A company that fits out drain survey vehicles, each for one water authority's network, needs an amphibious screw-drive inspection robot on a tether. Large sewers and culverts hold sand in one stretch and deep water in the next, and people can't safely walk them. The robot must cross both without being changed over, and show the operator every joint round the wall. Some authorities also want the bed under the water scanned, so a sonar must go on or come off without other changes.

Crews lower the robot level on a hook. They check it for leaks with dry air before each launch. The vehicle's tether and charger stay as they are. The tether's two thin cores carry data only.

The maker is a small builder of underwater and pipe equipment. It has machining, sheet, welding, printing and pressure-test shops, and regular suppliers of castings, mouldings, forgings, rubber, gears, springs, coatings, electronics and cable.

| Need | Target or limit |
|---|---|
| Yearly volume | 50 |
| Smallest pipe | 600 mm bore |
| Access shaft | 800 mm clear |
| Mass without sonar | 18 kg at most |
| Sonar | 2.7 kg, 70 mm diameter, 485 mm long |
| Freeboard at the deck, with sonar | 10 mm at least |
| Speed on wet silt | 0.4 m/s at least |
| Tether | 320 m, 7 mm, floating, 3 kN core |
| Pull when hauled out of silt | 500 N |
| Running time | 1 h at a mean draw of 130 W |
| Charger | for 21.6 V lithium packs |
| Sealing | IP68, 2 m for 1 h; leak check at 0.7 bar |
| Camera | endless roll, tilt ±120° at least, 30°/s at least |

## Design

**What the pipe and the water ask**

The robot must float with its sonar, so displacement comes first. I allow 15 kg, and check flotation at 15.9 kg, the heavier estimate with all wires. The sonar adds 2.7 kg but displaces about 1.9 litres itself.

The tether floats, so 320 m weighs at most 320 × 0.0385 = 12.3 kg. Dragged over wet concrete at a friction of 0.4, it pulls back with 48 N. The other loads are 500 N at the stern, a lift of 18.6 kg with the sonar, and bumps against steps and stones.

**Hull between the drums**

The hull could sit on top of the drums or between them. A drum with a 140 mm core displaces about 6.9 litres. Two give 13.8 litres, less than the 15.9 needed, so with the hull on top they would go right under. Set between them, the hull adds about 3.5 litres below the deck, and the total of 17.3 floats the robot. Cores of 110 mm would give only about 4.3 litres each, and the deck would go under.

The drum axes are 296 mm apart and the flights are 180 mm across. In a 600 mm pipe each axis then lies √(210² − 148²) = 149 mm below the pipe's centre. I put the camera's roll axis 141 mm above the drum axes, so it runs 8 mm below the centre and sees the wall evenly.

**Flights and drum shells**

Each drum has two flights with a lead of 158 mm, and the two drums are of opposite hand. At 250 rpm they advance 0.158 × 250 / 60 = 0.66 m/s. With a quarter lost to slip, 0.49 m/s is left. A single flight with the same 79 mm between crests would give half that and miss the target.

The shells are PA12, printed from powder in one with their flights. At 50 robots a year this needs no mould. The wall is 3 mm, and each drum is printed in two halves that are bonded. Closed-cell foam fills the shell, so a holed drum still floats. The stern tapers at 45° to ride up a step when the robot is hauled back.

**Motors inside the drums**

A belt from the hull would run outside, where rags and grit reach it, and two gearmotors 147 mm long would crowd the boards. So each motor sits in a fixed aluminium pod that reaches into a dry pocket of its drum from the stern.

The bought motor gives 0.24 N m. Through 28:1 at 86% that is 5.8 N m, with a 9.9 N m peak. A perfect screw would turn 5.8 N m into 2π × 5.8 / 0.158 = 230 N. If only a third survives in silt, two drums still pull about 150 N against the tether's 48 N.

The drum has its own bearings: a 6001 locates the nose, and a 6810 on the pod carries the tail and floats by 1 mm. Each drum carries about 91 N, and the 6001 also takes its thrust, at most 2π × 9.9 / 0.158 = 394 N. Both loads are small for these bearings. An acetal Oldham disc takes up 1 mm of offset, so the gearhead's shaft isn't bent. Two lip seals run on a stainless steel sleeve behind the tail bearing. A V-ring and a greased rope guard keep grit off them.

At its rating each drive loses 9 × 24 − 190 × 0.86 = 53 W. Pod, cap, rear bracket and lug lead this heat to the hull, with thermal paste in the joints.

**Hull, brackets and lifting bail**

Hull and belly pan are milled from 6061 and anodised, as 50 a year doesn't justify casting tools. The pan's floor is 2 mm thick and 82 mm wide. At 0.7 bar its edge sees 0.5 × 0.07 × 82² / 2² = 59 MPa, well below the yield of about 240 MPa. Twenty M3 screws hold the pan, each carrying about 170 N of the pressure.

Brackets sit on dowelled lugs. One dowel of each pair stands in a slot, so the joint is located without needing an exact hole distance.

The bail is 8 mm cold-drawn 316 rod. It stops at 61° from the horizontal, where its apex stands over the centre of mass and the robot hangs level. Each leg then carries 91 N, of which 44 N bends it over 195 mm. That gives 170 MPa where the rod leaves its eye, against a yield of 500 MPa.

**Camera that rolls without end**

The head tilts in a fork, and the fork rolls on a hollow spindle with a slip ring. Twin lamps sit in the plate behind the fork, and on the fork's tips.

The roll motor turns at 28 rpm and drives 18 teeth into 72, which gives 42°/s and 1.2 N m. The tilt train of 18 to 42 teeth could reach 72°/s; it is run at 40°/s with 0.45 N m. If all 2.2 kg of the camera hung 10 mm off an axis, it would need 0.22 N m. Seal drag comes on top and must be measured.

A knock could strip these small gears, so each axis has a slip clutch: 2 N m for roll, 0.6 N m for tilt. Tilt needs no slip ring, as the head's lead winds and unwinds on a spool.

**Battery, leads and tether**

A bought pack of 21.6 V and 6 Ah holds 130 Wh. Its sealed case lifts off a plug in the deck after four screws, so the hull stays shut and filled. Motor leads are bought whole, with sealed elbows at the deck and plugs at the pods. P-clips hold them off the drums.

The tether's woven grip pulls on an M6 eye bolt, and a slack turn keeps the pull off the plug. At 500 N the bolt sees 500 / 20.1 = 25 MPa.

**Building and servicing it**

The hull gets its deck cover, lugs and elbows first, then the lamp and rear housings, which are screwed on from inside. The camera is built with the lamp plate and goes on as a unit. Boards go in from below, and the pan closes the hull. Each pod, drum and front bracket forms one unit, which slides onto its lugs and comes off after four screws and two plugs.

**Check against the brief**

- Volume of 50: met with machining, sheet work and printing; not costed.
- 600 mm pipe: met, at 476 mm wide and 305 mm high with the bail down.
- 800 mm shaft: met; the rigid parts fit a circle of about 700 mm, with the tether's slack turn folded in.
- Mass: met at 15 kg, or 15.9 kg by the heavier estimate. The larger pack named below, with half as many cells again and a taller case, adds about 0.4 kg.
- Sonar: the room, four M5 threads and a socket are there, but its clamps and a 48 V converter must come with it; to be tested. It hangs 24 mm above a hard floor, only 4 mm higher than the drum cores, so stones can reach it; it needs a guard, which isn't in the model yet.
- Freeboard with sonar: estimated at 13 mm amidships, against 19 mm without it. So the sonar's net 0.8 kg costs 6 mm, and the larger pack's 0.4 kg will cost 3 mm more. That leaves the bare 10 mm amidships. The added cells also lie 95 mm behind the middle: 0.4 × 9.81 × 0.095 = 0.37 N m, against an estimated 21 N m per radian, lowers the stern by another 5 mm. So that pack needs more displacement with it, such as thicker drum cores, to be worked out and then tested. Even with the present pack, a trim of up to 1° could lower one end by 295 × tan 1° = 5 mm, to 8 mm; the trim must be worked out, and weight shifted to keep 10 mm there. The righting moment is small, an estimated 0.6 N m at 10° of heel; the larger pack lowers it further, so it must be worked out again.
- Speed: 0.49 m/s on a charged pack if slip is a quarter. Near empty, at 18 V, the 24 V motors give about 7600 × 18 / 24 / 28 = 204 rpm, or only 0.40 m/s, so a lower gear ratio must be worked out; to be tested.
- Towing 320 m of tether: to be tested, also afloat, where the drums' thrust must first be worked out. Video over its two cores is to be tested too.
- 500 N haul: in a straight pull the eye bolt sees 25 MPa, and the pan's twenty screws share the load at 25 N each. A sideways pull also bends the bolt; this must be worked out. If silt holds the drums, each front bracket passes on 250 N, against an estimated 1 kN at which it yields; to be tested.
- Running time: missed in service. 130 Wh / 130 W = 1.0 h, with no reserve for ageing cells, and the charger's diode keeps even new ones short of that. Before release it needs a larger pack in a taller case, sized for aged cells charged through the diode and then tested; this will cost about 3 mm of freeboard amidships and 8 mm at the stern, which more displacement must make good. The model still has the 6 Ah pack in its lower case. With everything at its rating, 6 Ah / 22.5 A lasts 16 minutes.
- Charger: six cells in series suit it, but it feeds them through a diode, whose voltage drop leaves them a little short of full; to be tested.
- IP68 and the leak check: to be tested. The pods are tested through their own plugs, but not watched in service. Their lip seals open toward the water, so 0.7 bar from inside can lift them. A vacuum check before each launch, with a valve for each plug, must be put to the buyer. The battery case has a fill valve like the hull's, as without one crews couldn't check it before a launch, and water could reach the cells unnoticed. The valve sits in the port wall where the inner rib meets it, which gives its thread about 4.5 mm instead of the wall's 2.5. The case's glued floor must still be shown to hold 0.7 bar.
- Camera: endless roll and ±135° of tilt, met. Speeds of 40°/s are to be tested with real seal drag.

Other weak spots remain. In air the drives can't run endlessly at their rating, so the controller cuts back from 85 °C at the motor. A blow on one nose at full speed brings an estimated 2.2 J, against the 2.9 J that nose and bracket should take; this needs a bump test. The outer motor leads run free for about 130 to 190 mm on each side of their clips, where debris could catch them, so they need more clips or a cover.

design.py (build123d, millimetres) builds the pieces and their assembly, and ends with product, the parts list, where each made piece names the folder of its shop programs. Its other words: bodies: what moves as one, the first standing still; joins: how the copies of a body hold; joints: a tree, each at 0 in the pose drawn; stops: copies that meet at the end of a range; couples: gears, screws, belts and cables; order: each copy with the way it comes from, and how far; show: about six seconds of the product at work; yearly: how many are made in a year; spec: the ratings, loads, sizes and flows of such a product; drives: what moves each axis; tools: tool points with their payload; harnesses: wires and cables with their ends, holds and runs, cut to length. Part 1 of 4:

FILE: design.py
"""Amphibious screw-drive pipe inspection robot. x runs to port, y aft from the bow, z up."""
import math

from build123d import *


# Axes
LENGTH, DRUM_X, DRUM_Z, CAMERA_Z, TILT_Y, TILT_RANGE = 590, 148, 90, 231, 62, 135
SIDES = (-1, 1)  # starboard, port

# Standard parts
PITCH = {2: 0.4, 2.5: 0.45, 3: 0.5, 4: 0.7, 5: 0.8, 6: 1}
CLEAR = {2: 2.4, 2.5: 2.9, 3: 3.4, 4: 4.5, 5: 5.5, 6: 6.6}
HEAD = {2: 3.8, 2.5: 4.5, 3: 5.5, 4: 7, 5: 8.5, 6: 10}
HEX_KEY = {2: 1.5, 2.5: 2, 3: 2.5, 4: 3, 5: 4, 6: 5}
SUNK_HEAD = 2.24  # ISO 10642 head over thread diameter
GROOVE = {1: (1.5, 0.75), 1.5: (2.2, 1.1), 2: (2.7, 1.5)}  # O-ring cord: groove width, depth
SLIP = 0.04  # taken off a spigot or shaft that slides into its bore
PRESS = 0.02  # taken off the reamed hole of a pressed pin
NOSE_SEAT, TILT_SEAT, TAIL_SEAT = 27.99, 23.99, 64.97  # press seats of the bearings 6001, 6802 and 6810
GASKET_T, GASKET_ROOM = 1.5, 1.2  # the gasket of each window, free and clamped

# Hull, belly pan and deck cover
HULL_HALF, HULL_BOW, HULL_TOP, RIM_Z, KEEL_Z, DECK_Z = 52, 2, 157.5, 113, 94, 159
CHIN_Z, KEEL_Y = 143, 40  # ends of the undercut bow
ROOM_HALF, ROOM_Y, ROOF_Y, ROOF_Z, ROOM_R = 41, (33, 579), 56, 155, 8.5
BAY_HALF, WAIST_Y = 40, (96, 494)  # the hull's walls are thicker behind the lugs
CHANNEL_HALF, CHANNEL_TOP, CHANNEL_R = 49.5, 147, 20  # cable channels in the walls
CHANNELS = [(WAIST_Y, (123, 131)), ((64, 575), (131, CHANNEL_TOP)), ((64, 262), (CHANNEL_TOP - 0.5, ROOF_Z - 0.5))]  # y and z
PAN_HALF, PAN_FLANGE_Z, PAN_FLOOR_Z, PAN_BOW_Y = 43, 109, 96, 66
PAN_SCREWS = [(s * 48, y) for s in SIDES for y in (48, *range(100, 491, 65), 542)] + [(s * 30, 586) for s in SIDES]
PAN_WALL, RECESS_R = 2, 4.2  # a recess lightens each cheek of the pan's bow
DRAIN, DRAIN_Z = (-14, 47), 101
DECK_T, DECK_R, DECK_HALF, SKIRT_Z, SKIRT_Y = 1.5, 1.5, 53.7, 133, 42
DECK_EDGE = 0.2  # the cover's cut edges are broken so far
DECK_SCREWS = [(s * 41, y) for s in SIDES for y in (50, 583)]
SKIRT_SCREWS = [(12, 148.5), (40, 148.5)]
EYE_BOLT_Z, EYE_BOSS_Y, EYE_BOSS_HALF = 101, 571, 9  # the towing eye's seat is flush with the stern, so that its ring turns clear
LINK_Y, GRIP_Y, GRIP_Z = 618.5, (704, 749), 114  # the tether's grip
SLACK_Y, SLACK_R = 675, 42  # a slack turn of the tether between its plug and the grip
SONAR_Y, PAN_BOSS_Z = 300, 108  # the sonar's middle, under the centre of mass
SONAR_SCREWS = [(a * 36, SONAR_Y + b * 115) for a in SIDES for b in SIDES]  # blind M5 for its two clamps
STERN_Z, STERN_X = 132, 26  # tether socket between sonar socket and switch
ELBOW_X, PHASE_ELBOW_Y, HALL_ELBOW_Y = 44, 364, 390
PHASE_ELBOW_H, HALL_ELBOW_H, ELBOW_NOSE, PHASE_CABLE_D, HALL_CABLE_D = 20, 8.5, 13, 7, 4.7
ELBOW_BORE, ELBOW_LEAD_IN, ELBOW_STEM, ELBOW_SEALS, ELBOW_EAR, ELBOW_EAR_T = 9, 0.4, 10, (3.5, 7), 10, 4  # each elbow is pushed in on two O-rings, and screwed down by its ear
ELBOW_HOLES = [(s * ELBOW_X, y) for y in (PHASE_ELBOW_Y, HALL_ELBOW_Y) for s in SIDES]
CLIP_SCREWS, CLIP_SPACER, CLIP_REACH, CLIP_T, CLIP_WALL = [(s * 45, 561) for s in SIDES], 10, 11.5, 1, 1.7  # two P-clips on one screw keep each side's cables off the drum

# Boards: middle, size and screw holes
BOARD_T, BOARD_Z = 1.6, 148
POWER_Y, POWER_SIZE, POWER_HOLES = 336, (74, 76), [(a * 32, v) for a in SIDES for v in (-33, 2)]
DRIVER_X, DRIVER_Y, DRIVER_SIZE, DRIVER_HOLES, DRIVER_SPACER = 19, 445, (36, 76), [(0, -24), (0, 24)], 2
CONTROL_Y, CONTROL_SIZE, CONTROL_HOLES = 533, (74, 62), [(a * 32, b * 26) for a in SIDES for b in SIDES]
FORK_BOARD_X, FORK_BOARD_Y, FORK_BOARD_SIZE, FORK_BOARD_HOLES = 35, 97.5, (41, 37), [(0, -15), (0, 15)]
RING_BOARD, RING_BOARD_BORE = [(24, 52), (52, 24), (52, -24), (24, -52)], 52
PAD_SCREWS = [(u, y + v) for y, holes in ((POWER_Y, POWER_HOLES), (CONTROL_Y, CONTROL_HOLES)) for u, v in holes]
DRIVER_SCREWS = [(s * DRIVER_X + u, DRIVER_Y + v) for s in SIDES for u, v in DRIVER_HOLES]
TIE_Z, TIE_MOUNTS = 133, [(1, 240), (1, 330), (1, 420), (1, 466), (-1, 420), (-1, 466)]

# Lugs and brackets; the brackets' sizes run inboard and up from the drum axis
BRACKET_Y, BRACKET_T, RING_R, REAR_RING_R = 42, 12, 27.5, 29
LUG_Z, LUG_H, LUG_L, LUG_HOLES = 120, 22, 34, (11, 19, 27)
LUG_FOOT, LUG_FOOT_T, LUG_HEEL, LUG_SCREWS = 54, 8.5, (43, 17), (20, 31, 42)  # a gusset runs from the foot's toe to a heel behind the bracket's web
LUG_DOWELS, BRACKET_DOWELS, DOWEL_DEPTH, LUG_DOWEL_DEPTH = (12, 49.5), (5.5, 21), 5, 4.7  # two dowels in each joint set the drum's axis
DOWEL_FLOAT = 0.8  # one dowel of each pair stands in a slot, so much longer than wide, that points at the other
ARM_END, ARM_TOP, ARM_KNEE, WEB_X, WEB_FOOT = 93.5, 55, 56, 59.5, 17
ARM_UNDER, ARM_SEAT = LUG_Z + LUG_H / 2 - DRUM_Z, 53
BRACKET_HOLE, BRACKET_SLOT = [(DRUM_X - HULL_HALF - x, BRACKET_T / 2) for x in BRACKET_DOWELS]
BRACKET_WINDOW = [(52.5, 46.5), (52.5, 22), (22, -7), (0, 23)]
RIB_W, RIB_H = 4.2, 1.2  # the ribs along a front bracket's arm

# Drums; two flights each
CORE_R, CREST_R, DRUM_WALL, LEAD, CREST_Y = 70, 90, 3, 158, 187
NOSE_Y, NOSE_CENTRE_Y, DRUM_SPLIT_Y, TAIL_Y = 57, 120, 296, 531  # the split suits the printer's chamber
FLIGHT_ROOT, FLIGHT_TIP = 6.5, 3
FLIGHT_BUTT, GLUE_GAP = 0.05, 0.15  # room for the epoxy: each flight stops so far short of the split in y, and clears the other half's core
STERN_R, STERN_ANGLE, STERN_BLEND = 45, 45, 40  # the tapered stern rides up a step when the crawler is hauled back
RUN_OUT = [(72, 52), (78, 59.5), (86, 68), (94, 75), (102, 81), (112, 86), (122, 89), (134, CREST_R)]  # y, crest radius
STERN_RUN_OUT = [(456, CREST_R), (468, 88), (478, 83), (500, 71)]
PLUG_ANGLE, PLUG_TURN = 38, 12  # plug of the foam's vent: from the axis, and outboard from the top
POCKET_D, POCKET_Y, POCKET_WALL, POCKET_FLOOR, SPIGOT_L = 53, 310, 2, 12, 12  # dry pocket for the pod
AXLE_PCD, HUB_PCD, POD_PCD, GEARHEAD_PCD, BEARING_COVER_PCD = 31, 53, 49, 35, 41
CAP_Y, CAP_R, CAP_L, CAP_SEAT = 14, 27.5, 25, 7.5
BUFFER, CAP_GUIDE = (10.5, 24, 10), 5.2  # in a bump the cap slides 3 back on a rubber ring, which takes 2.2 J up to 1.4 kN
FOAM_DENSITY = 32  # kg/m3

# Drum bearings: the nose is located; the tail floats by 1, and meets the pod's shoulder before the coupling closes. Turned outlines are (diameter, length from the front, chamfer)
BEARING_COVER_Y, NOSE_SEAL_Y, NOSE_BOSS_Y, AXLE_SEAT_Y, AXLE_FLANGE = 27.5, 52, 59, 64, 3
CARRIER_Y, TAIL_BEARING_Y, TAIL_SEAL_Y, WEAR_SLEEVE_Y = 490, 495, 508, 506
SHIM_Y, GUARD_Y, GUARD_GROOVE = 524.5, 525, 85.6  # outside the lip seals: a V-ring that runs on a shim, and the rope guard's labyrinth, packed with grease
CAP_ROOMS = [(32.3, 10), (50, 22)]  # diameter and floor
BEARING_COVER = [(0, 0), (10, 0, 0.5), (10, 5.5), (32, 5.5, 0.5), (32, 11.5), (49.6, 11.5, 0.3), (49.6, 14.5), (23, 14.5), (23, 9.5), (0, 9.5)]
AXLE = [(0, 0.3), (11.99, 0.3, 0.5), (11.99, 8), (14.2, 8), (15, 9.5), (15, 19), (44, 19, 0.3), (44, 22, 0.5), (0, 22)]
CARRIER = [(60, 0, 1), (71, 0, 0.8), (71, 15), (76, 15, 0.5), (76, 33), (78, 33), (78, 41, 0.3), (75.05, 41, 0.3), (75.05, SHIM_Y - CARRIER_Y), (72, SHIM_Y - CARRIER_Y, 0.6),
           (72, 18), (TAIL_SEAT, 18, 0.6), (TAIL_SEAT, 13.6), (66.8, 13.6), (66.8, 12), (TAIL_SEAT, 12), (TAIL_SEAT, 5), (60, 5)]
WEAR_SLEEVE = [(55, 0), (56.4, 0), (58, 3), (58, 27), (55, 27, 0.3)]
ROPE_GUARD = [(79.2, 0, 0.4), (84, 0, 0.4), (84, 11, 1), (54.6, 11), (54.6, 9.5), (64.3, 9.5), (64.3, 8), (79.2, 8)]

# Drum drive; an Oldham coupling lets the drum run 1 off the motor's axis
DISC_L, END_FLOAT, POD_Y, POD_L, POD_CAP_Y = 18, 1.5, 349, 184, 524
COUPLING_D, TONGUE_W, TONGUE_H = 40, 8, 7
GEARMOTOR_Y, GEARMOTOR_L, DRIVE_PIN_Y = 355, 147, 341
HUB_Y, DISC_Y, DOG_Y = POCKET_Y - POCKET_FLOOR - 4, POCKET_Y + END_FLOAT / 2, POCKET_Y + END_FLOAT + DISC_L - TONGUE_H
PHASE_SOCKET_AT, HALL_SOCKET_AT, POD_PLUG_AT = (8, 0), (-10.5, 0), (-3.5, 12.5)  # on the pod cap
SOCKET_FLATS, POD_CAP_WALL, SOCKET_BACK, PLUG_LEAN = {12: 10.5, 8: 7}, 6, 11, 15  # flats clock both sockets' keys, so that the plugs stand side by side and lean inboard
PHASE_PLUG, HALL_PLUG = (12, 16, 23, 24), (8, 10.5, 15, 18)  # thread, nut, height of the lead, length of its nose
HUB = [(25, 0), (62, 0, 0.5), (62, 4), (COUPLING_D, 4), (COUPLING_D, 16 + TONGUE_H), (0, 16 + TONGUE_H), (0, 12), (25, 12)]
DOG = [(12, 0), (COUPLING_D, 0), (COUPLING_D, 12, 0.5), (24, 12), (24, 25, 0.5), (12, 25, 0.5)]
COUPLING_DISC = [(0, 0), (COUPLING_D, 0, 1), (COUPLING_D, DISC_L, 1), (0, DISC_L)]
POD = [(28, 0), (49.6, 0, 1), (49.6, 140), (49.98, 143), (49.98, 154), (53, 154), (53, 156), (54.95, 156, 0.5), (54.95, POD_L, 0.3),
       (43, POD_L, 0.6), (43, 155), (42.1, 153), (42.1, 6), (28, 6)]  # motor, pod, cap, rear bracket and lug are set in thermal paste: the hull is their heat sink
POD_CAP = [(34, 0, 0.5), (43 - SLIP, 0, 0.8), (43 - SLIP, 3.3), (40, 3.3), (40, 6), (43 - SLIP, 6), (43 - SLIP, 9), (64, 9, 0.3), (64, 10.5, 0.3), (54.5, 10.5), (54.5, 12, 0.3),
           (38 - SLIP, 12), (38 - SLIP, 24, 0.5), (0, 24), (0, 24 - POD_CAP_WALL), (34, 24 - POD_CAP_WALL)]

# Lamp housing; x and z from the roll axis
PLATE_Y, LAMP_HOUSING_Y, BACK_COVER_Y, BACK_Y, LAMP_HALF = 158, 173, 210, 264, 69
RIDGE, PLATE_SEAM_Y = [(24, 74, 3), (28, 71, 5.5)], 166
PLATE_BOSS = 66  # the lamp plate's seat for the roll sleeve comes through the face plate
OCTAGON = [(37, 71, 12), (LAMP_HALF, 41, 12), (LAMP_HALF, -41, 12), (37, -71, 12)]
FOOT_HALF, FOOT_Z = 45, DECK_Z - CAMERA_Z
PLATE_SCREWS, PLATE_SEAT = [(a * x, b * z) for x, z in ((24.5, 64), (62, 24.5)) for a in SIDES for b in SIDES], 5
PLATE_LAMP, KEY_SCREW_Z = (47, 44), 45
LAMP_ROOM = [(38, 56, 10.5), (54, 41, 10.5), (54, -41, 10.5), (38, -56, 10.5)]
TRUNK_Y, FOOT_SCREWS = 191, [(a * 15, y) for a in SIDES for y in (183, 199)]
BACK_SCREWS, BACK_SEAT = [(a * 47, b * 52) for a in SIDES for b in SIDES], 4
LAMP_UNDERCUT, LAMP_UNDERCUT_Y = [(40, 66, 20), (64, 42, 20), (64, -8, 20)], (184.5, 200.5)
BODY_VALVE = (243, 52)

# Twin lamp; its long axis is x, and its wires lie toward +y
LED_PITCH, LAMP_W, LAMP_DEPTH, LAMP_MOUTH, OPTIC_D, OPTIC_H = 17, 16, 10, 18, 15, 4
LAMP_SCREW, LAMP_WIRES, LAMP_PAD_T = (0, 0), (0, 5.3), 0.3
WINDOW_W, WINDOW_Z, WINDOW_T = 21, 6.5, 2  # the window's pocket; it stands 0.6 clear of the reflectors
LAMP_RIM, WINDOW_TOP = WINDOW_Z - GASKET_ROOM, WINDOW_Z + WINDOW_T

# Roll drive
MODULE, PINION_TEETH, ROLL_TEETH, IDLER_TEETH, TILT_TEETH, BACKLASH = 0.8, 18, 72, 30, 42, 0.08
SLEEVE_Y, SLEEVE_PCD, ROLL_GEAR_Y, ROLL_TEETH_AT, ROLL_SET_SCREW = 150, 56, 185, (13, 18), 5.5
LINING_T, CLUTCH_SPRING_H, ROLL_WEB = 0.5, 3, 2  # each camera axis has a slip clutch: a lining and a long-travel wave spring
SLEEVE = [(64, 0, 0.3), (86, 0, 1), (86, 7.6, 0.3), (PLATE_BOSS - 1, 7.6), (PLATE_BOSS - 1, 8), (48 - SLIP, 8), (48 - SLIP, 11), (45, 11), (45, 13.7), (48 - SLIP, 13.7), (48 - SLIP, 17), (45, 17), (45, 19.7), (48 - SLIP, 19.7), (48 - SLIP, 39, 1),
          (37, 39, 0.5), (37, 36.6), (38.2, 36.6), (38.2, 35), (37, 35), (37, 11), (33, 11), (33, 10.5), (28.3, 10.5), (28.3, 8.4), (32.6, 8.4), (32.6, 5.5), (28.3, 5.5), (28.3, 3.5), (64, 3.5)]
SPINDLE = [(12, -2, 0.5), (20 - SLIP, -2, 0.3), (20 - SLIP, 0), (62, 0, 0.3), (62, 4, 0.3), (28, 4), (28, 10.5), (27.2, 12), (25, 12), (25, 36), (25 - SLIP, 36.5), (25 - SLIP, 59, 0.5), (15, 59, 0.5), (15, 36), (12, 36, 0.8)]
BULKHEAD_Y, BULKHEAD_SEAL, POTTING = 177, 3.1, (6, 20)  # a plug in the spindle, with the slip ring's leads potted in it, parts the camera's air from the body's
BULKHEAD = [(POTTING[0], 0, 0.3), (12 - SLIP, 0, 0.5), (12 - SLIP, 2), (9.7, 2), (9.7, 4.2), (12 - SLIP, 4.2), (12 - SLIP, 8), (15 - SLIP, 8, 0.3), (15 - SLIP, 11.9), (13, 11.9), (13, 15.1), (15 - SLIP, 15.1),
            (15 - SLIP, 30.6, 0.3), (11, 30.6, 0.3), (11, 26.6), (9, 26.6), (9, POTTING[1]), POTTING]
ROLL_HUB = [(25, 0, 0.3), (28, 0), (28, 3), (33, 3, 0.3), (33, 11), (46, 11), (46, ROLL_TEETH_AT[0] - LINING_T), (25, ROLL_TEETH_AT[0] - LINING_T, 0.3)]
ROLL_GEAR = [(25, 0, 0.3), (MODULE * (ROLL_TEETH + 2), 0), (MODULE * (ROLL_TEETH + 2), 5), (38, 5, 0.3), (38, ROLL_WEB), (25, ROLL_WEB)]
PINION = [(4, 0, 0.3), (MODULE * (PINION_TEETH + 2), 0), (MODULE * (PINION_TEETH + 2), 5), (11, 5), (11, 10, 0.3), (4, 10, 0.3)]
INNER_SPACER = [(25.2, 0), (28.4, 0, 0.3), (28.4, 10, 0.3), (25.2, 10)]
OUTER_SPACER = [(33, 0), (36.8, 0, 0.3), (36.8, 10, 0.3), (33, 10)]
PILLARS, SPACER_L, PILLAR_L, MOTOR_PLATE_T = [(a * 26, b * 32) for a in SIDES for b in SIDES], 5, 30, 3
RING_BOARD_Y = LAMP_HOUSING_Y + SPACER_L
MOTOR_PLATE_Y = RING_BOARD_Y + BOARD_T + PILLAR_L
ROLL_MOTOR_Y, ROLL_MOTOR_Z = MOTOR_PLATE_Y + MOTOR_PLATE_T, MODULE * (ROLL_TEETH + PINION_TEETH) / 2
SMALL_MOTOR_L, SMALL_MOTOR_SCREWS, PINION_SET_SCREW, SLIP_RING_PCD, SLIP_RING_L = 43, 7.5, 7.5, 35, 26

# Fork; x and z from the roll axis
TIP_Y, FORK_Y, COVER_Y, CROTCH_Y, FORK_BACK_Y = 6, 16, 28, 119, 149
ARM_IN, ARM_SPLIT, ARM_OUT, FORK_HALF_H, ARM_FLAT, ARM_BLEND = 29, 40, 54, 37, 21, 7
FORK_LAMP_X, BEZEL_SCREW_Z, BEZEL_SEAT = 41.5, 23.5, 4
FINS, FIN_W, FIN_DEPTH, TIP_PLUG_Y = (18.5, 21.5, 24.5), 1.2, 1, 23
COVER_SCREWS, COVER_SEAT = [(y, s * 28) for y in (35, 88, 141) for s in SIDES], 42.5
COVER_PAD, INDICATOR_Y, VALVE_Y, VALVE_Z = (33, 68, -14, 14, 4), 140, 130, 28
COVER_ROOM, COVER_ROOM_X = (33, 144.5, -21, 21, 5.5), 51.5
TRAIN_ANGLE, GEAR_X, TILT_MOTOR_X, TILT_BEARING_X, TRUNNION_X, TRUNNION_PCD = -8, 40.5, 37, 33.5, 25, 9
TILT_GLAND = (30, 32.1)
SPINDLE_SCREWS = [(a * 9, b * 25.5) for a in SIDES for b in SIDES]
TRUNNION = [(4.5, 0, 0.3), (14.98, 0, 0.3), (14.98, 1), (13.5, 1), (13.5, 2.4), (14.98, 2.4), (14.98, 13.6), (17.5, 13.6), (17.5, 14.1), (23, 14.1), (23, 15.5), (15 - SLIP, 15.5), (15 - SLIP, 19.5, 0.3), (4.5, 19.5, 0.3)]
TRUNNION_CAP = [(4.5, 0, 0.3), (22, 0), (22, 1.8), (32, 1.8, 0.3), (32, 2.8, 0.3), (16, 2.8), (16, 6.2, 0.3), (13, 6.2), (13, 1.5), (4.5, 1.5)]  # a spool for the head's lead, which hides the screws' heads
SPOOL_FLOOR, SPOOL_GATE, FORK_TIE = 2.8, 3.4, (43, -14.4)  # the lead leaves by a gate, and uncoils to a tie on the arm
GATE_BUSH, GATE_BUSH_R = (2.5, 3.6, 3), 5  # it grips the lead in the gate
CLUTCH_CAP = [(4.5, 0), (14.8, 0), (14.8, CLUTCH_SPRING_H), (22, CLUTCH_SPRING_H), (22, CLUTCH_SPRING_H + 1.5), (13, CLUTCH_SPRING_H + 1.5), (13, 1.5), (4.5, 1.5)]
TILT_WHEEL = [(15, 0), (MODULE * (TILT_TEETH + 2), 0), (MODULE * (TILT_TEETH + 2), 3.5), (15, 3.5, 0.3)]
IDLER = [(4, 0), (8, 0), (8, 0.4), (MODULE * (IDLER_TEETH + 2), 0.4), (MODULE * (IDLER_TEETH + 2), 4.8), (4, 4.8, 0.3)]
VALVE_CAP, CAP_FLUTES = [(8, 0), (13, 0, 0.5), (13, 7), (28, 7, 0.5), (28, 15, 1), (0, 15), (0, 8), (8, 8)], 16

# Tilting head; from the tilt axis
HEAD_R, HEAD_HALF, HEAD_BEVEL, HEAD_SPLIT, HEAD_FRONT = 55.5, 28, 10, -14, -51
HEAD_GROOVES, HEAD_GROOVE_W, HEAD_GROOVE_DEPTH = (-12, -6, 0, 6, 12), 2, 1.2
JOG, JOG_DEPTH = [(HEAD_GROOVES[3], 27), (HEAD_GROOVES[3], 19.5), (11, 14.5)], 0.5  # where the bezel's grooves turn out to the window
HEAD_SCREWS, HEAD_SEAT = [(a * 22, b * 37) for a in SIDES for b in SIDES], -28
PORT_W, PORT_H, PORT_R, FRAME_Y, FRAME_T, SIGHT = 47, 33, 7, -47, 1.5, (40, 26, 4)
GLASS, GLASS_Y, GLASS_T, RETAINER_T = (45.6, 31.6, 5.5), -42.3, 2, 2  # clamped from inside, behind a lip
RETAINER_SCREWS = [(a * 13, b * 19.2) for a in SIDES for b in SIDES]
FACET, LASER_Z, LASER_COVER, LASER_COVER_T = 54, 43, [(17, 11, 3), (15, -11, 3)], 1.5
HEAD_ROOM = [(7, 47, 5.5), (21, 23, 5.5), (21, -23, 5.5), (7, -47, 5.5)]
BEZEL_ROOM = [(7, 47, 5.5), (23, 19.5, 5.5), (23, -19.5, 5.5), (7, -47, 5.5)]
CRADLE_Y, CRADLE_T, CRADLE_SCREWS, ZOOM_SCREWS = 20, 1.5, [(0, -31), (0, 31)], [(-7, -14), (7, 14)]
STOP_R, STOP_ARC = 15.5, 137

# Battery case, rear housing and bail
CASE_HALF, CASE_Y, CASE_H, CASE_EDGE = 39, (268, 466), 47, 3
CASE_ROOM_HALF, CASE_ROOM_Y, CASE_WALL, CASE_ROOF, CASE_FLOOR, CASE_FOOT = 34.5, (279.5, 454.7), 2.5, 2, 2, 6  # the case is sealed, and lifts off a plug in the deck
CASE_SCREW_Y, BATTERY_HOLE_Y, BATTERY_Y, PACK = (272, 462), 293, 395, (67.6, 118, 38)
FOAM_T, PACK_Z = 3.5, 4.5  # a pad under and over the pack, its free thickness, and the height of the pack's underside
CASE_SCREWS = [(s * DRIVER_X, y) for s in SIDES for y in CASE_SCREW_Y]
CASE_INSERT = 6  # steel inserts take its M4 screws, as the case comes off at each change of battery
FLOOR_SCREWS = [(s * x, y) for x, y in ((32, CASE_SCREW_Y[0]), (32, CASE_SCREW_Y[1]), (33.5, 334)) for s in SIDES]  # four in the foot, two in the rib
PACK_SOCKET_EARS = [(s * 14, 0) for s in SIDES]
PACK_SOCKET_SCREWS = [(x, BATTERY_HOLE_Y + y) for x, y in PACK_SOCKET_EARS]
REAR_HALF, REAR_Y, REAR_H, CHEEK_Y, CHEEK_H, AERIAL_Y = 42, (468, 552), 50, 404, 13, 488
REAR_SCREWS, REAR_HOLE_Y = [(s * 34, y) for s in SIDES for y in (475, 544)], 491
REAR_ROOM_Y, REAR_CAMERA_Z, REAR_LAMP_Z = (474, 537), 14, 36.5
REAR_BEZEL_T, REAR_BEZEL_SCREWS = 2, [(s * 24, z) for s in SIDES for z in (REAR_CAMERA_Z, REAR_LAMP_Z)]
RELIEF_VALVE_AT, CASE_VALVE_AT = (505, 32), (300, 26)  # in the port walls of housing and case
CASE_FILL_AT = (334, 32)  # the case's fill valve, where the rib thickens the port wall
PIVOT_Y, PIVOT_Z, PIVOT_X, STOP_PIN = 193, 192, 71, (197, 220)
BAIL_D, BAIL_HALF, BAIL_START, BAIL_CORNER, BAIL_APEX, BAIL_R, BAIL_LEAN, BAIL_SWING = 8, 76, 18, 185, 235, 20, 4.87, 56.3  # cold-drawn rod, yield 500 MPa
EYE_D, EYE_T, EYE_L, EYE_W, EYE_NECK = 19, 8, 36, 12, 14
PIVOT_BUSH = [(6.6, 0), (9.9, 0, 0.3), (9.9, 9.8), (17, 9.8), (17, 14, 0.8), (6 * SUNK_HEAD, 14), (6.6, 14 - 3 * SUNK_HEAD + 3.3)]

X, Y, Z = Vector(1, 0, 0), Vector(0, 1, 0), Vector(0, 0, 1)


# Sketches and features that the pieces share

def across(axis, at):
    """The sketch plane across an axis; its coordinates are the other two, in the order x, y, z."""
    return Plane(axis * at, x_dir=Y if axis == X else X, z_dir=-Y if axis == Y else axis)


def on(axis, at, points):
    return [across(axis, at).from_local_coords(p) for p in points]


def polar(r, angle):
    return r * math.cos(math.radians(angle)), r * math.sin(math.radians(angle))


def bolt_circle(d, count, start=0):
    return [polar(d / 2, start + 360 * k / count) for k in range(count)]


def facing(at, out, x=None):
    """A place whose z points along out."""
    x = x or (Y if abs(out.X) > 0.9 else X)
    return Plane(Vector(at), x_dir=x - out * x.dot(out), z_dir=out).location


def rect(u0, u1, v0, v1, r=0):
    with BuildSketch() as sketch:
        with Locations(((u0 + u1) / 2, (v0 + v1) / 2)):
            RectangleRounded(abs(u1 - u0), abs(v1 - v0), r) if r else Rectangle(abs(u1 - u0), abs(v1 - v0))
    return sketch.sketch


def centred(w, h, r=0):
    return rect(-w / 2, w / 2, -h / 2, h / 2, r)


def disc(d, *points):
    with BuildSketch() as sketch:
        with Locations(*(points or [(0, 0)])):
            Circle(d / 2)
    return sketch.sketch


def hexagon(flats):
    with BuildSketch() as sketch:
        RegularPolygon(flats / 2, 6, major_radius=False)
    return sketch.sketch


def oval(width, pitch=LED_PITCH):
    with BuildSketch() as sketch:
        SlotCenterToCenter(pitch, width)
    return sketch.sketch


def outline(corners):
    """A polygon from (u, v) or (u, v, radius)."""
    if sum(a[0] * b[1] - a[1] * b[0] for a, b in zip(corners, corners[1:] + corners[:1])) < 0:
        corners = corners[::-1]
    with BuildSketch() as sketch:
        Polygon(*[c[:2] for c in corners], align=None)
        for u, v, r in (c for c in corners if len(c) == 3):
            fillet(sketch.vertices().sort_by_distance((u, v, 0))[0], r)
    return sketch.sketch


def symmetric(half):
    return outline(half + [(-c[0], *c[1:]) for c in half[::-1]])


def grown(shape, by):
    with BuildSketch() as sketch:
        add(shape)
        offset(amount=by)
    return sketch.sketch


def band(path, width):
    outer, inner = grown(path, width / 2), grown(path, -width / 2)
    with BuildSketch() as sketch:
        add(outer)
        add(inner, mode=Mode.SUBTRACT)
    return sketch.sketch


def pad(sketch, axis, start, end, mode=Mode.ADD, place=Location()):
    extrude(place * (across(axis, start) * sketch), amount=(start - end) if axis == Y else (end - start), mode=mode)


def pocket(sketch, axis, start, end, place=Location()):
    pad(sketch, axis, start, end, Mode.SUBTRACT, place)


def seal_groove(path, cord, axis, face, into):
    pocket(band(path, GROOVE[cord][0]), axis, face, face + into * GROOVE[cord][1])


def drill(points, way, d, depth, point=False):
    top = (Align.CENTER, Align.CENTER, Align.MIN)
    with Locations(*[facing(p, way) for p in points]):
        Cylinder(d / 2, depth, align=top, mode=Mode.SUBTRACT)
        if point:
            with Locations((0, 0, depth)):
                Cone(d / 2, 0, d / 2 * math.tan(math.radians(20)), align=top, mode=Mode.SUBTRACT)


def tap(points, way, d, depth, spare=2):
    """A blind thread, with its tap drill some spare pitches deeper: fewer where a sealed wall lies behind it."""
    drill(points, way, d - PITCH[d], depth + spare * PITCH[d], point=True)
    drill(points, way, d, depth)


def ream(points, way, d, depth, tight=PRESS):
    """A blind hole for a pin."""
    drill(points, way, d - 0.2, depth + 0.8, point=True)
    drill(points, way, d - tight, depth)


def countersink(points, way, d, depth):
    drill(points, way, CLEAR[d], depth)
    with Locations(*[facing(p, way) for p in points]):
        Cone(d * SUNK_HEAD / 2, 0, d * SUNK_HEAD / 2, align=(Align.CENTER, Align.CENTER, Align.MIN), mode=Mode.SUBTRACT)


def half_section(rows):
    """(radius, z) round a turned outline, with its chamfers."""
    points, corners = [], [Vector(row[0] / 2, row[1]) for row in rows]
    for k, (row, corner) in enumerate(zip(rows, corners)):
        near = [corner + (other - corner).normalized() * row[2] for other in (corners[k - 1], corners[(k + 1) % len(rows)])] if len(row) == 3 else [corner]
        points += [(p.X, p.Y) for p in near]
    return points


def turn(rows):
    revolve(Plane.XZ * outline(half_section(rows)), Axis.Z)


def teeth(count):
    """An involute spur wheel of 20 degrees, with a tooth on +x."""
    pitch, pressure = MODULE * count / 2, math.radians(20)
    base, root, tip = pitch * math.cos(pressure), pitch - 1.25 * MODULE, pitch + MODULE
    involute = lambda angle: math.tan(angle) - angle
    half = lambda r: math.degrees((math.pi * MODULE / 2 - BACKLASH) / (2 * pitch) + involute(pressure) - involute(math.acos(min(base / r, 1))))
    low = max(base, root)
    with BuildSketch() as sketch:
        with BuildLine():
            for at in (360 * k / count for k in range(count)):
                for s in SIDES:
                    ThreePointArc(*[polar(r, at + s * half(r)) for r in (low, (low + tip) / 2, tip)])
                    if low > root:
                        Line(polar(root, at + s * half(low)), polar(low, at + s * half(low)))
                Line(polar(tip, at - half(tip)), polar(tip, at + half(tip)))
                Line(polar(root, at + half(low)), polar(root, at + 360 / count - half(low)))
        make_face()
    return sketch.sketch


def lamp_seat(place, wall):
    """The well of a lamp board, with its thread, a relief under its solder pads, and the wire hole."""
    inward, spot = -Plane(place).z_dir, Plane(place).from_local_coords
    pocket(oval(LAMP_W), Z, 0, LAMP_DEPTH, place)
    tap([spot(LAMP_SCREW)], inward, 2, wall if wall < 7 else 4)
    pocket(Pos(*LAMP_WIRES) * oval(5.2, 3.5), Z, -2, 0, place)
    drill([spot(LAMP_WIRES)], inward, 5, wall)


def lamp_rim(place):
    """It carries the window's gasket."""
    pad(oval(WINDOW_W - 0.4), Z, 0, LAMP_RIM, place=place)


def lamp_mouth(place):
    """A pocket over the rim, with the lip that clamps the window."""
    pocket(oval(WINDOW_W), Z, 0, WINDOW_TOP, place)
    pocket(oval(LAMP_MOUTH), Z, 0, LAMP_DEPTH, place)


def cut_sheet(shape, thick, *openings):
    with BuildPart() as piece:
        pad(shape, Z, 0, thick)
        for opening in openings:
            pocket(opening, Z, 0, thick)
    return piece.part


def lamp_place(at, out, wires):
    return facing(at, out, wires.normalized().cross(out))


def train(count):
    """y and z of the tilt gear whose axis lies so many half modules from the tilt axis."""
    u, v = polar(MODULE * count / 2, TRAIN_ANGLE)
    return TILT_Y + u, v


PLATE_LAMPS = [lamp_place((a * PLATE_LAMP[0], PLATE_Y + LAMP_DEPTH, b * PLATE_LAMP[1]), -Y, Vector(-a, 0, -b)) for a in SIDES for b in SIDES]
FORK_LAMPS = [lamp_place((s * FORK_LAMP_X, FORK_Y, 0), -Y, X * -s) for s in SIDES]
REAR_LAMP = lamp_place((0, REAR_Y[1] - WINDOW_TOP, REAR_LAMP_Z), Y, -Z)
FACETS = [facing(Vector(0, -1, s).normalized() * FACET, Vector(0, -1, s).normalized(), X * s) for s in SIDES]
IDLERS = [train(TILT_TEETH + IDLER_TEETH), train(TILT_TEETH + 3 * IDLER_TEETH)]
TILT_MOTOR = train(TILT_TEETH + 4 * IDLER_TEETH + PINION_TEETH)
ARM_SECTION = [(ARM_OUT + ARM_FLAT - FORK_HALF_H, FORK_HALF_H), (ARM_OUT, ARM_FLAT, ARM_BLEND), (ARM_OUT, -ARM_FLAT, ARM_BLEND), (ARM_OUT + ARM_FLAT - FORK_HALF_H, -FORK_HALF_H)]
PLUG_WAY = {s: Vector(0, *polar(1, 180 - PLUG_ANGLE)).rotate(Axis.Y, s * PLUG_TURN) for s in SIDES}

# Centre lines of the cover seals
PAN_SEAL = grown(rect(-ROOM_HALF, ROOM_HALF, *ROOM_Y, ROOM_R), 2.7)
FOOT_SEAL = rect(-23, 23, TRUNK_Y - 14, TRUNK_Y + 14, 6)
REAR_SEAL = rect(2.5 - REAR_HALF, REAR_HALF - 2.5, REAR_Y[0] + 2.5, REAR_Y[1] - 2.5, 5)
PLATE_SEAL = grown(symmetric(LAMP_ROOM), 2.6)
BACK_ROOM = symmetric([(20, 67, 10.5), (35, 59.5, 10.5), (40, 35, 10.5), (40, -47, 10.5)])
BACK_SEAL = grown(BACK_ROOM, 2.4)
COVER_SEAL = grown(rect(*COVER_ROOM), 2.2)
HEAD_SEAL = grown(symmetric(BEZEL_ROOM), 2.4)


# Hull

def bow_undercut():
    return outline([(HULL_BOW, CHIN_Z), (KEEL_Y, KEEL_Z), (0, KEEL_Z), (0, CHIN_Z)])


def roof_room():
    """The hull's roof pocket, less the pads that take threads."""
    pads = [rect(s * 34, s * 60, PHASE_ELBOW_Y - 10, HALL_ELBOW_Y + 8, 1) for s in SIDES]
    pads += [rect(x - math.copysign(4, x), math.copysign(60, x), y - 4, y + 4, 3.5) for x, y in PAD_SCREWS]
    ribs = [(CASE_SCREW_Y[0],) * 2, (DRIVER_Y + DRIVER_HOLES[0][1],) * 2, (CASE_SCREW_Y[1], DRIVER_Y + DRIVER_HOLES[1][1])]
    pads += [rect(-DRIVER_X - 5, DRIVER_X + 5, first - 5, last + 5, 3.5) for first, last in ribs]
    room = rect(-BAY_HALF, BAY_HALF, ROOF_Y, ROOM_Y[1], ROOM_R)
    with BuildSketch() as sketch:
        add(room)
        for shape in pads:
            add(shape, mode=Mode.SUBTRACT)
        fillet([v for v in sketch.vertices() if abs(abs(v.X) - BAY_HALF) < 0.01 and ROOF_Y + ROOM_R + 1 < v.Y < ROOM_Y[1] - ROOM_R - 1], 4.5)
    return sketch.sketch


def make_hull():
    with BuildPart() as hull:
        pad(rect(-HULL_HALF, HULL_HALF, HULL_BOW, LENGTH, 2), Z, RIM_Z, HULL_TOP)
        chamfer(hull.edges().group_by(Axis.Z)[-1], 1)
        pocket(bow_undercut(), X, -HULL_HALF, HULL_HALF)
        pad(rect(-FOOT_HALF, FOOT_HALF, LAMP_HOUSING_Y, BACK_COVER_Y, 3), Z, HULL_TOP, DECK_Z)
        pad(rect(-REAR_HALF, REAR_HALF, REAR_Y[0] - 1, REAR_Y[1], 3), Z, HULL_TOP, DECK_Z)
        pad(rect(-CASE_HALF, CASE_HALF, CASE_Y[0], REAR_Y[0] + 9, 3), Z, HULL_TOP, DECK_Z)
        # inside
        pocket(rect(-BAY_HALF, BAY_HALF, *ROOM_Y, ROOM_R), Z, RIM_Z, CHIN_Z)
        pocket(rect(-ROOM_HALF, ROOM_HALF, *WAIST_Y, ROOM_R), Z, RIM_Z, BOARD_Z)
        pocket(rect(-BAY_HALF, BAY_HALF, ROOF_Y, ROOM_Y[1], ROOM_R), Z, CHIN_Z, BOARD_Z)
        pocket(roof_room(), Z, BOARD_Z, ROOF_Z)
        pocket(rect(-35, 35, ROOM_Y[0], ROOF_Y + 20, ROOM_R), Z, CHIN_Z, ROOF_Z)
        pocket(rect(-40, 40, 8, ROOM_Y[0] - 4, ROOM_R), Z, CHIN_Z, HULL_TOP)
        pocket(rect(-27, 27, BATTERY_HOLE_Y + 17, 414, ROOM_R), Z, ROOF_Z, ROOF_Z + DECK_T)  # lightens the battery's pad
        for ys, zs in CHANNELS:
            pocket(rect(-CHANNEL_HALF, CHANNEL_HALF, *ys, CHANNEL_R), Z, *zs)
        seal_groove(PAN_SEAL, 2, Z, RIM_Z, 1)
        for path in (FOOT_SEAL, REAR_SEAL):
            seal_groove(path, 1.5, Z, DECK_Z, -1)
        tap(on(Z, RIM_Z, PAN_SCREWS), Z, 3, 7)
        tap(on(Z, BOARD_Z, PAD_SCREWS), Z, 4, 5.5)
        tap(on(Z, BOARD_Z, DRIVER_SCREWS), Z, 3, 5.5)
        tap(on(Z, HULL_TOP, DECK_SCREWS), -Z, 5, 10)
        tap(on(Z, DECK_Z, CASE_SCREWS), -Z, CASE_INSERT, 7.7, 1.5)
        tap(on(Z, HULL_TOP, [(x, y - ELBOW_EAR) for x, y in ELBOW_HOLES] + CLIP_SCREWS), -Z, 4, 7.6, 1.5)
        for d, points in ((CLEAR[4], FOOT_SCREWS), (CLEAR[3], REAR_SCREWS), (16, [(0, TRUNK_Y), (0, BATTERY_HOLE_Y), (0, REAR_HOLE_Y)])):
            drill(on(Z, DECK_Z, points), -Z, d, DECK_Z - ROOF_Z)  # the deck plug's is M16 x 1
        drill(on(Z, HULL_TOP, ELBOW_HOLES), -Z, ELBOW_BORE, HULL_TOP - CHANNEL_TOP)
        chamfer([e for e in hull.edges().filter_by(GeomType.CIRCLE) if abs(e.radius - ELBOW_BORE / 2) < 0.01 and e.arc_center.Z > HULL_TOP - 0.01], ELBOW_LEAD_IN)
        drill([(0, LENGTH, STERN_Z)], -Y, 16, LENGTH - ROOM_Y[1])  # M16 x 1
        drill([(s * STERN_X, LENGTH, STERN_Z) for s in SIDES], -Y, 12, LENGTH - ROOM_Y[1] + 1)  # M12 x 1
        for s in SIDES:
            spots = lambda ys: [(s * HULL_HALF, y, LUG_Z) for u in ys for y in (BRACKET_Y + u, LENGTH - BRACKET_Y - u)]
            tap(spots(LUG_SCREWS), X * -s, 5, 8.8, 1.5)
            ream(spots(LUG_DOWELS), X * -s, 5, 6)
            tap(on(X, s * HULL_HALF, SKIRT_SCREWS), X * -s, 3, 7)
            drill([(s * HULL_HALF, 19, CHIN_Z + 2)], X * -s, 3.5, 13)  # drains the bow pocket behind the skirt
    return hull.part


def pan_well(first, last, bosses):
    """A pocket of the pan, less the bosses that take threads."""
    room = rect(-ROOM_HALF, ROOM_HALF, first, last, ROOM_R)
    with BuildSketch() as sketch:
        add(room)
        add(bosses, mode=Mode.SUBTRACT)
        fillet([v for v in sketch.vertices() if room.faces()[0].outer_wire().distance_to(v) < 0.01 and any(boss.distance_to(v) < 0.01 for boss in bosses)], 4.5)
    return sketch.sketch


def make_belly_pan():
    bosses = [rect(x - math.copysign(5.5, x), math.copysign(60, x), y - 6, y + 6, 5) for x, y in SONAR_SCREWS] + [rect(-EYE_BOSS_HALF, EYE_BOSS_HALF, EYE_BOSS_Y, LENGTH, 3)]
    stern, rim = ROOM_Y[1] + PAN_WALL, PAN_BOW_Y - PAN_WALL
    recess = outline([(KEEL_Y + PAN_WALL, PAN_FLOOR_Z, 2.2), (rim, PAN_FLOOR_Z, RECESS_R), (rim, PAN_FLANGE_Z, 2.2), (KEEL_Y + PAN_WALL, PAN_FLANGE_Z, 2.2)])
    with BuildPart() as pan:
        pad(rect(-HULL_HALF, HULL_HALF, HULL_BOW, LENGTH, 2), Z, PAN_FLANGE_Z, RIM_Z)
        pad(symmetric([(HULL_HALF, HULL_BOW), (HULL_HALF, PAN_BOW_Y), (PAN_HALF, PAN_BOW_Y, 4.5), (PAN_HALF, stern, ROOM_R + PAN_WALL), (EYE_BOSS_HALF, stern, 4.5), (EYE_BOSS_HALF, LENGTH)]), Z, KEEL_Z, PAN_FLANGE_Z)
        pocket(bow_undercut(), X, -HULL_HALF, HULL_HALF)
        for s in SIDES:
            pocket(recess, X, s * PAN_HALF, s * HULL_HALF)
            pocket(outline([(PAN_BOW_Y - 3.5, KEEL_Z), (PAN_BOW_Y + 6.5, KEEL_Z), (PAN_BOW_Y + 6.5, KEEL_Z + 10)]), X, s * PAN_HALF, s * HULL_HALF)
        # inside
        pocket(rect(-ROOM_HALF, ROOM_HALF, KEEL_Y, ROOM_Y[1], ROOM_R), Z, PAN_BOSS_Z, RIM_Z)
        pocket(rect(-ROOM_HALF, ROOM_HALF, KEEL_Y, PAN_BOW_Y + 20, ROOM_R), Z, DRAIN_Z, PAN_BOSS_Z)
        pocket(pan_well(DRAIN[1] + 7, ROOM_Y[1], bosses), Z, PAN_FLOOR_Z, PAN_BOSS_Z)
        tap(on(Z, KEEL_Z, SONAR_SCREWS), Z, 5, 9.5)
        tap([(0, LENGTH, EYE_BOLT_Z)], -Y, 6, 13.5)
        drill(on(Z, PAN_FLANGE_Z, PAN_SCREWS), Z, CLEAR[3], RIM_Z - PAN_FLANGE_Z)
        drill(on(Z, KEEL_Z, [p for p in PAN_SCREWS if p[1] < PAN_BOW_Y]), Z, 6, PAN_WALL)
        drill(on(Z, KEEL_Z, [DRAIN]), Z, 5, DRAIN_Z - KEEL_Z)  # M5
    return pan.part


def deck_openings():
    """Where the hull's pads and the cable elbows come through the deck cover."""
    notch = [(ELBOW_X + 5, PHASE_ELBOW_Y - ELBOW_EAR - 5.5, 4), (ELBOW_X + 5, HALL_ELBOW_Y + 6, 4)]
    case, rear = CASE_HALF + 0.5, REAR_HALF + 0.5
    return [rect(-FOOT_HALF - 0.5, FOOT_HALF + 0.5, LAMP_HOUSING_Y - 0.5, BACK_COVER_Y + 0.5, 3),
            symmetric([(case, CASE_Y[0] - 0.5, 3), (case, notch[0][1]), *notch, (case, notch[1][1]), (case, REAR_Y[0] - 2), (rear, REAR_Y[0] - 2, 1), (rear, REAR_Y[1] + 0.5, 3)])]


def deck_skirt():
    """y and z round a side skirt, from the end of its bend."""
    bend, top = DECK_R + DECK_T, DECK_Z - DECK_R - DECK_T
    return [(bend, top), (bend, top - 1), (0, top - 1), (0, CHIN_Z), (SKIRT_Y, CHIN_Z), (SKIRT_Y + 10, SKIRT_Z), (LENGTH, SKIRT_Z), (LENGTH, top)]


def deck_lip():
    """x and z round half of the bow lip, from the end of its bend."""
    flat, top, wide = DECK_HALF - DECK_R - DECK_T, DECK_Z - DECK_R - DECK_T, DECK_HALF - DECK_T - 0.8
    return [(flat, top), (flat, top - 1), (wide, top - 1), (wide, CHIN_Z)]


def make_deck_cover():
    bend = DECK_R + DECK_T
    flat = DECK_HALF - bend
    with BuildPart() as deck:
        pad(rect(-flat, flat, bend, LENGTH), Z, HULL_TOP, DECK_Z)
        for s in SIDES:
            revolve(across(X, s * flat) * rect(bend, LENGTH, HULL_TOP, DECK_Z), Axis((s * flat, 0, DECK_Z - bend), Y * s), 90)
            pad(outline(deck_skirt()), X, s * (DECK_HALF - DECK_T), s * DECK_HALF)
            drill(on(X, s * DECK_HALF, SKIRT_SCREWS), X * -s, 3.6, DECK_T)
        revolve(across(Y, bend) * rect(-flat, flat, HULL_TOP, DECK_Z), Axis((0, bend, DECK_Z - bend), X), 90)
        pad(symmetric(deck_lip()), Y, 0, DECK_T)
        for opening in deck_openings():
            pocket(opening, Z, HULL_TOP, DECK_Z)
        top = deck.faces().sort_by(Axis.Z)[-1]
        hem = deck.edges().filter_by(GeomType.LINE).filter_by(lambda e: e.center().Z < DECK_Z - bend - DECK_EDGE and abs(e.length - DECK_T) > 0.01)
        chamfer(hem + [top.edges().sort_by(Axis.Y)[-1]] + top.inner_wires().edges(), DECK_EDGE)
        drill(on(Z, DECK_Z, DECK_SCREWS), -Z, CLEAR[5], DECK_T)
        drill(on(Z, DECK_Z, CLIP_SCREWS), -Z, CLEAR[4], DECK_T)
    return deck.part

def make_lug():
    with BuildPart() as lug:
        pad(outline([(0, 0), (LUG_L, 0, 1), (LUG_L, BRACKET_T + SLIP, 2.2), (LUG_HEEL[0], BRACKET_T + SLIP), LUG_HEEL, (LUG_FOOT_T, LUG_FOOT - 3), (LUG_FOOT_T, LUG_FOOT, 1), (0, LUG_FOOT)]), Z, -LUG_H / 2, LUG_H / 2)
        drill([(x, 0, 0) for x in LUG_HOLES], Y, 4.5, BRACKET_T - 1, point=True)
        chamfer([e for wire in lug.faces().sort_by(Axis.Y)[0].inner_wires() for e in wire.edges()], 0.6)
        drill([(x, BRACKET_T / 2, LUG_H / 2) for x in LUG_HOLES[::2]], -Z, 5, LUG_H)  # M5
        drill([(0, y, 0) for y in LUG_SCREWS], X, CLEAR[5], LUG_FOOT_T)
        drill([(LUG_FOOT_T, y, 0) for y in LUG_SCREWS], X, 9, LUG_HEEL[0])
        pocket(Pos(LUG_DOWELS[0], 0) * oval(5, DOWEL_FLOAT), X, 0, LUG_DOWEL_DEPTH)
        ream([(0, LUG_DOWELS[1], 0)], X, 5, LUG_DOWEL_DEPTH, tight=0)
        for s in SIDES:  # either face may lie upward
            ream([(x, BRACKET_T / 2, s * LUG_H / 2) for x in BRACKET_DOWELS], Z * -s, 3, DOWEL_DEPTH)
    return lug.part


def bracket_plate(radius):
    """The cranked plate with its ring; inboard is +x."""
    def tangent(x, z, way):
        return polar(radius, math.degrees(math.atan2(z, x) + way * math.acos(radius / math.hypot(x, z))))
    arm = outline([tangent(ARM_KNEE, ARM_TOP, 1), (ARM_KNEE, ARM_TOP, 6), (ARM_END, ARM_TOP, 1), (ARM_END, ARM_UNDER), (WEB_X, ARM_UNDER, 2.2), (WEB_X, WEB_FOOT, 3), tangent(WEB_X, WEB_FOOT, -1)])
    with BuildSketch() as plate:
        add(arm)
        Circle(radius)
    pad(plate.sketch, Y, 0, BRACKET_T)
    screws = [(DRUM_X - HULL_HALF - x, BRACKET_T / 2, ARM_TOP) for x in LUG_HOLES[::2]]
    drill(screws, -Z, CLEAR[5], ARM_TOP - ARM_UNDER)
    drill(screws, -Z, 9, ARM_TOP - ARM_SEAT)
    ream(on(Z, ARM_UNDER, [BRACKET_HOLE]), Z, 3, DOWEL_DEPTH, tight=0)
    pocket(Pos(*BRACKET_SLOT) * oval(3, DOWEL_FLOAT), Z, ARM_UNDER, ARM_UNDER + DOWEL_DEPTH)


def make_starboard_bracket():
    low, high = ARM_UNDER + RIB_W, ARM_TOP - RIB_W
    corners = outline(BRACKET_WINDOW)
    with BuildSketch() as window:
        add(corners)
        Circle(RING_R + 1.5, mode=Mode.SUBTRACT)
        fillet(window.vertices(), 2.2)
    with BuildPart() as bracket:
        bracket_plate(RING_R)
        pocket(window.sketch, Y, 0, BRACKET_T)
        pocket(outline([(ARM_END + 5, high), (ARM_KNEE + 6, high, 4), (45, 42), (45, 22), (WEB_X - RIB_W, 27, 2.2), (WEB_X - RIB_W, low, 6), (ARM_END + 5, low)]), Y, 0, RIB_H)
        # seats of the bearing 6001 and its seal; the boss reaches into the drum's nose
        pad(disc(41), Y, BRACKET_T, NOSE_BOSS_Y - BRACKET_Y)
        for d, start, depth in ((NOSE_SEAT, 0, 8), (22, 0, BRACKET_T), (26, NOSE_SEAL_Y - BRACKET_Y, 7)):
            drill([Y * start], Y, d, depth)
        rims = bracket.edges().filter_by(GeomType.CIRCLE).filter_by(lambda e: 12 < e.radius < 15).sort_by(Axis.Y)
        chamfer([rims[0], rims[-1]], 0.5)
        seal_groove(disc(33.5), 1.5, Y, 0, 1)
        tap(on(Y, 0, bolt_circle(BEARING_COVER_PCD, 4, 45)), Y, 3, 8)
    return bracket.part


def make_port_bracket():
    starboard = make_starboard_bracket()
    with BuildPart() as bracket:
        mirror(starboard, Plane.YZ)
    return bracket.part


def make_rear_bracket():
    """It has no window, as it carries the motor's heat to the hull."""
    with BuildPart() as bracket:
        bracket_plate(REAR_RING_R)
        drill([(0, 0, 0)], Y, 38, BRACKET_T)
        chamfer([e for e in bracket.edges().filter_by(GeomType.CIRCLE) if abs(e.radius - 19) < 0.01], 0.5)
        drill(on(Y, 0, bolt_circle(POD_PCD, 6, -PLUG_LEAN)), Y, CLEAR[3], BRACKET_T)
    return bracket.part


# Drums, about the y axis

def core_radius(y):
    nose = math.sqrt(CORE_R ** 2 - max(NOSE_CENTRE_Y - y, 0) ** 2)
    return min(nose, STERN_R + (TAIL_Y - y) * math.tan(math.radians(STERN_ANGLE)))


def crest_radius(y):
    rows = RUN_OUT + STERN_RUN_OUT
    return next(ra + (rb - ra) * (y - a) / (b - a) for (a, ra), (b, rb) in zip(rows, rows[1:]) if y <= b)


def capsule(radius):
    """Half the section of the core, or of the room in it."""
    inset, angle = CORE_R - radius, math.radians(STERN_ANGLE)
    end = core_radius(TAIL_Y - inset) - inset / math.cos(angle)
    shoulder = TAIL_Y - inset - (radius - end) / math.tan(angle)
    barrel = outline([(0, NOSE_CENTRE_Y), (radius, NOSE_CENTRE_Y), (radius, shoulder, STERN_BLEND - inset), (end, TAIL_Y - inset), (0, TAIL_Y - inset)])
    with BuildSketch() as sketch:
        with Locations((0, NOSE_CENTRE_Y)):
            Circle(radius)
        split(bisect_by=Plane.YZ)
        add(barrel)
    return sketch.sketch


def flight_sections(hand, start, first, last):
    """Sections through one flight, from y = first to last; hand 1 is right-handed."""
    count, sections = 8 * round((last - first) / 55), []
    for y in (first + (last - first) * k / count for k in range(count + 1)):
        root, crest = core_radius(y) - 6, crest_radius(y)
        width = lambda r: FLIGHT_ROOT - (FLIGHT_ROOT - FLIGHT_TIP) * (r - core_radius(y)) / (CREST_R - CORE_R)
        section = outline([(root, y - width(root) / 2), (crest, y - width(crest) / 2), (crest, y + width(crest) / 2), (root, y + width(root) / 2)])
        sections.append(section.rotate(Axis.Y, start - 90 + hand * 360 * (y - CREST_Y) / LEAD))
    return sections


def flighted_core(hand, first, last):
    """At the split the flights end square at their full thickness, and butt on those of the other half."""
    revolve(capsule(CORE_R), Axis.Y)
    run_outs = [rows[k][0] for rows in (RUN_OUT, STERN_RUN_OUT) for k in (0, -1)]
    stations = sorted({min(max(y, first + FLIGHT_BUTT), last - FLIGHT_BUTT) for y in run_outs})
    for start in (0, 180):
        for stretch in zip(stations, stations[1:]):
            sections = flight_sections(hand, start, *stretch)
            for k in range(0, len(sections) - 1, 8):
                loft(sections[k:k + 9])
    for beyond in ((0, first), (last, LENGTH)):
        pocket(disc(2 * (CORE_R + GLUE_GAP)), Y, *beyond)


def vent(hand, r):
    return [Y * NOSE_CENTRE_Y + PLUG_WAY[hand] * r]


def nose_room(end):
    with BuildPart() as room:
        revolve(capsule(CORE_R - DRUM_WALL), Axis.Y)
        split(bisect_by=across(Y, NOSE_Y + 4), keep=Keep.BOTTOM)
        split(bisect_by=across(Y, end), keep=Keep.TOP)
        pocket(disc(50), Y, 0, AXLE_SEAT_Y + 12)  # boss for the axle
        for hand in SIDES:
            drill(vent(hand, CORE_R), -PLUG_WAY[hand], 13, 14)
    return room.part


def tail_room():
    with BuildPart() as room:
        revolve(capsule(CORE_R - DRUM_WALL), Axis.Y)
        split(bisect_by=across(Y, POCKET_Y - POCKET_FLOOR + DRUM_WALL), keep=Keep.BOTTOM)
        pocket(disc(HUB_PCD + 12), Y, DRUM_SPLIT_Y, POCKET_Y)
        pocket(disc(POCKET_D + 2 * POCKET_WALL), Y, POCKET_Y, LENGTH)
        pocket(disc(CARRIER[3][0] + 2 * POCKET_WALL), Y, CARRIER_Y - DRUM_WALL, LENGTH)
        split(bisect_by=across(Y, CARRIER_Y + CARRIER[4][1] - DRUM_WALL), keep=Keep.TOP)
    return room.part


def drum_nose(hand):
    inside, room = CORE_R - DRUM_WALL, nose_room(DRUM_SPLIT_Y + 1)
    with BuildPart() as nose:
        flighted_core(hand, NOSE_Y, DRUM_SPLIT_Y)
        add(room, mode=Mode.SUBTRACT)
        pad(rect(-3, 3, inside - 3, inside + 1), Y, DRUM_SPLIT_Y - 10, DRUM_SPLIT_Y)  # clocking key
        drill([Y * NOSE_Y], Y, 44.4, AXLE_SEAT_Y - NOSE_Y)
        drill(on(Y, AXLE_SEAT_Y, bolt_circle(AXLE_PCD, 4, 45)), Y, 5, 10)  # M4 inserts
        drill(vent(hand, CORE_R + 1), -PLUG_WAY[hand], 10, 7)
        drill(vent(hand, CORE_R), -PLUG_WAY[hand], 5, 15)
    return nose.part


def drum_tail(hand):
    inside, floor, room = CORE_R - DRUM_WALL, POCKET_Y - POCKET_FLOOR, tail_room()
    funnel = DISC_Y + DISC_L / 2  # it leads the coupling's disc onto the hub
    step, groove = (CARRIER_Y + CARRIER[k][1] - 0.3 for k in (2, 4))
    bore = [(0, floor), (COUPLING_D + 0.4, floor), (COUPLING_D + 0.4, POCKET_Y), (COUPLING_D + 3, POCKET_Y), (COUPLING_D + 3, funnel), (POCKET_D, funnel + 8), (POCKET_D, CARRIER_Y),
            (CARRIER[2][0] + 0.3, CARRIER_Y), (CARRIER[2][0] + 0.3, step), (CARRIER[3][0] + 0.3, step), (CARRIER[3][0] + 0.3, groove), (GUARD_GROOVE, groove), (GUARD_GROOVE, LENGTH), (0, LENGTH)]
    with BuildPart() as tail:
        flighted_core(hand, DRUM_SPLIT_Y, TAIL_Y)
        # spigot, bulkhead and pocket
        add(room, mode=Mode.SUBTRACT)
        pad(disc(2 * inside - 0.3), Y, DRUM_SPLIT_Y - SPIGOT_L, DRUM_SPLIT_Y)
        pocket(disc(2 * (inside - POCKET_WALL)), Y, DRUM_SPLIT_Y - SPIGOT_L, floor)
        pocket(rect(-3.2, 3.2, inside - 5, inside), Y, DRUM_SPLIT_Y - SPIGOT_L, DRUM_SPLIT_Y)
        drill(on(Y, floor, bolt_circle(95, 6)), Y, 22, DRUM_WALL)
        revolve(outline(half_section(bore)), Axis.Y, mode=Mode.SUBTRACT)
        drill(on(Y, floor, bolt_circle(HUB_PCD, 4, 45)), Y, 5, 9)  # M4 inserts, set from the open front
    return tail.part


def make_starboard_drum_nose():
    return drum_nose(-1)


def make_port_drum_nose():
    return drum_nose(1)


def make_starboard_drum_tail():
    return drum_tail(-1)


def make_port_drum_tail():
    return drum_tail(1)


def make_nose_cap():
    with BuildPart() as cap:
        with Locations((0, 0, CAP_R)):
            Sphere(CAP_R)
        split(bisect_by=across(Z, CAP_L), keep=Keep.BOTTOM)
        drill([(0, 0, 0)], Z, 11, CAP_SEAT)
        drill([(0, 0, 0)], Z, CAP_GUIDE, CAP_L)
        for d, floor in CAP_ROOMS:  # it stands still, over the bearing cover
            drill([Z * floor], Z, d, CAP_L)
    return cap.part


def make_bearing_cover():
    with BuildPart() as cover:
        turn(BEARING_COVER)
        tap([(0, 0, 0)], Z, 4, 6.5)
        countersink(on(Z, BRACKET_Y - BEARING_COVER_Y - 3, bolt_circle(BEARING_COVER_PCD, 4, 45)), Z, 3, 3)
    return cover.part


def make_nose_axle():
    with BuildPart() as axle:
        turn(AXLE)
        tap([(0, 0, 0)], Z, 5, 10.5)
        countersink(on(Z, AXLE_SEAT_Y - AXLE_FLANGE - BRACKET_Y, bolt_circle(AXLE_PCD, 4, 45)), Z, 4, AXLE_FLANGE)
    return axle.part


def beside_tongue(start, end):
    for s in SIDES:
        pocket(rect(s * TONGUE_W / 2, s * COUPLING_D, -COUPLING_D, COUPLING_D), Z, start, end)


def make_drum_hub():
    top = POCKET_Y + TONGUE_H - HUB_Y
    with BuildPart() as hub:
        turn(HUB)
        beside_tongue(top - TONGUE_H, top)
        chamfer(hub.edges().filter_by(Axis.Y).group_by(Axis.Z)[-1], 1.5)
        drill(on(Z, 0, bolt_circle(HUB_PCD, 4, 45)), Z, CLEAR[4], 4)
    return hub.part
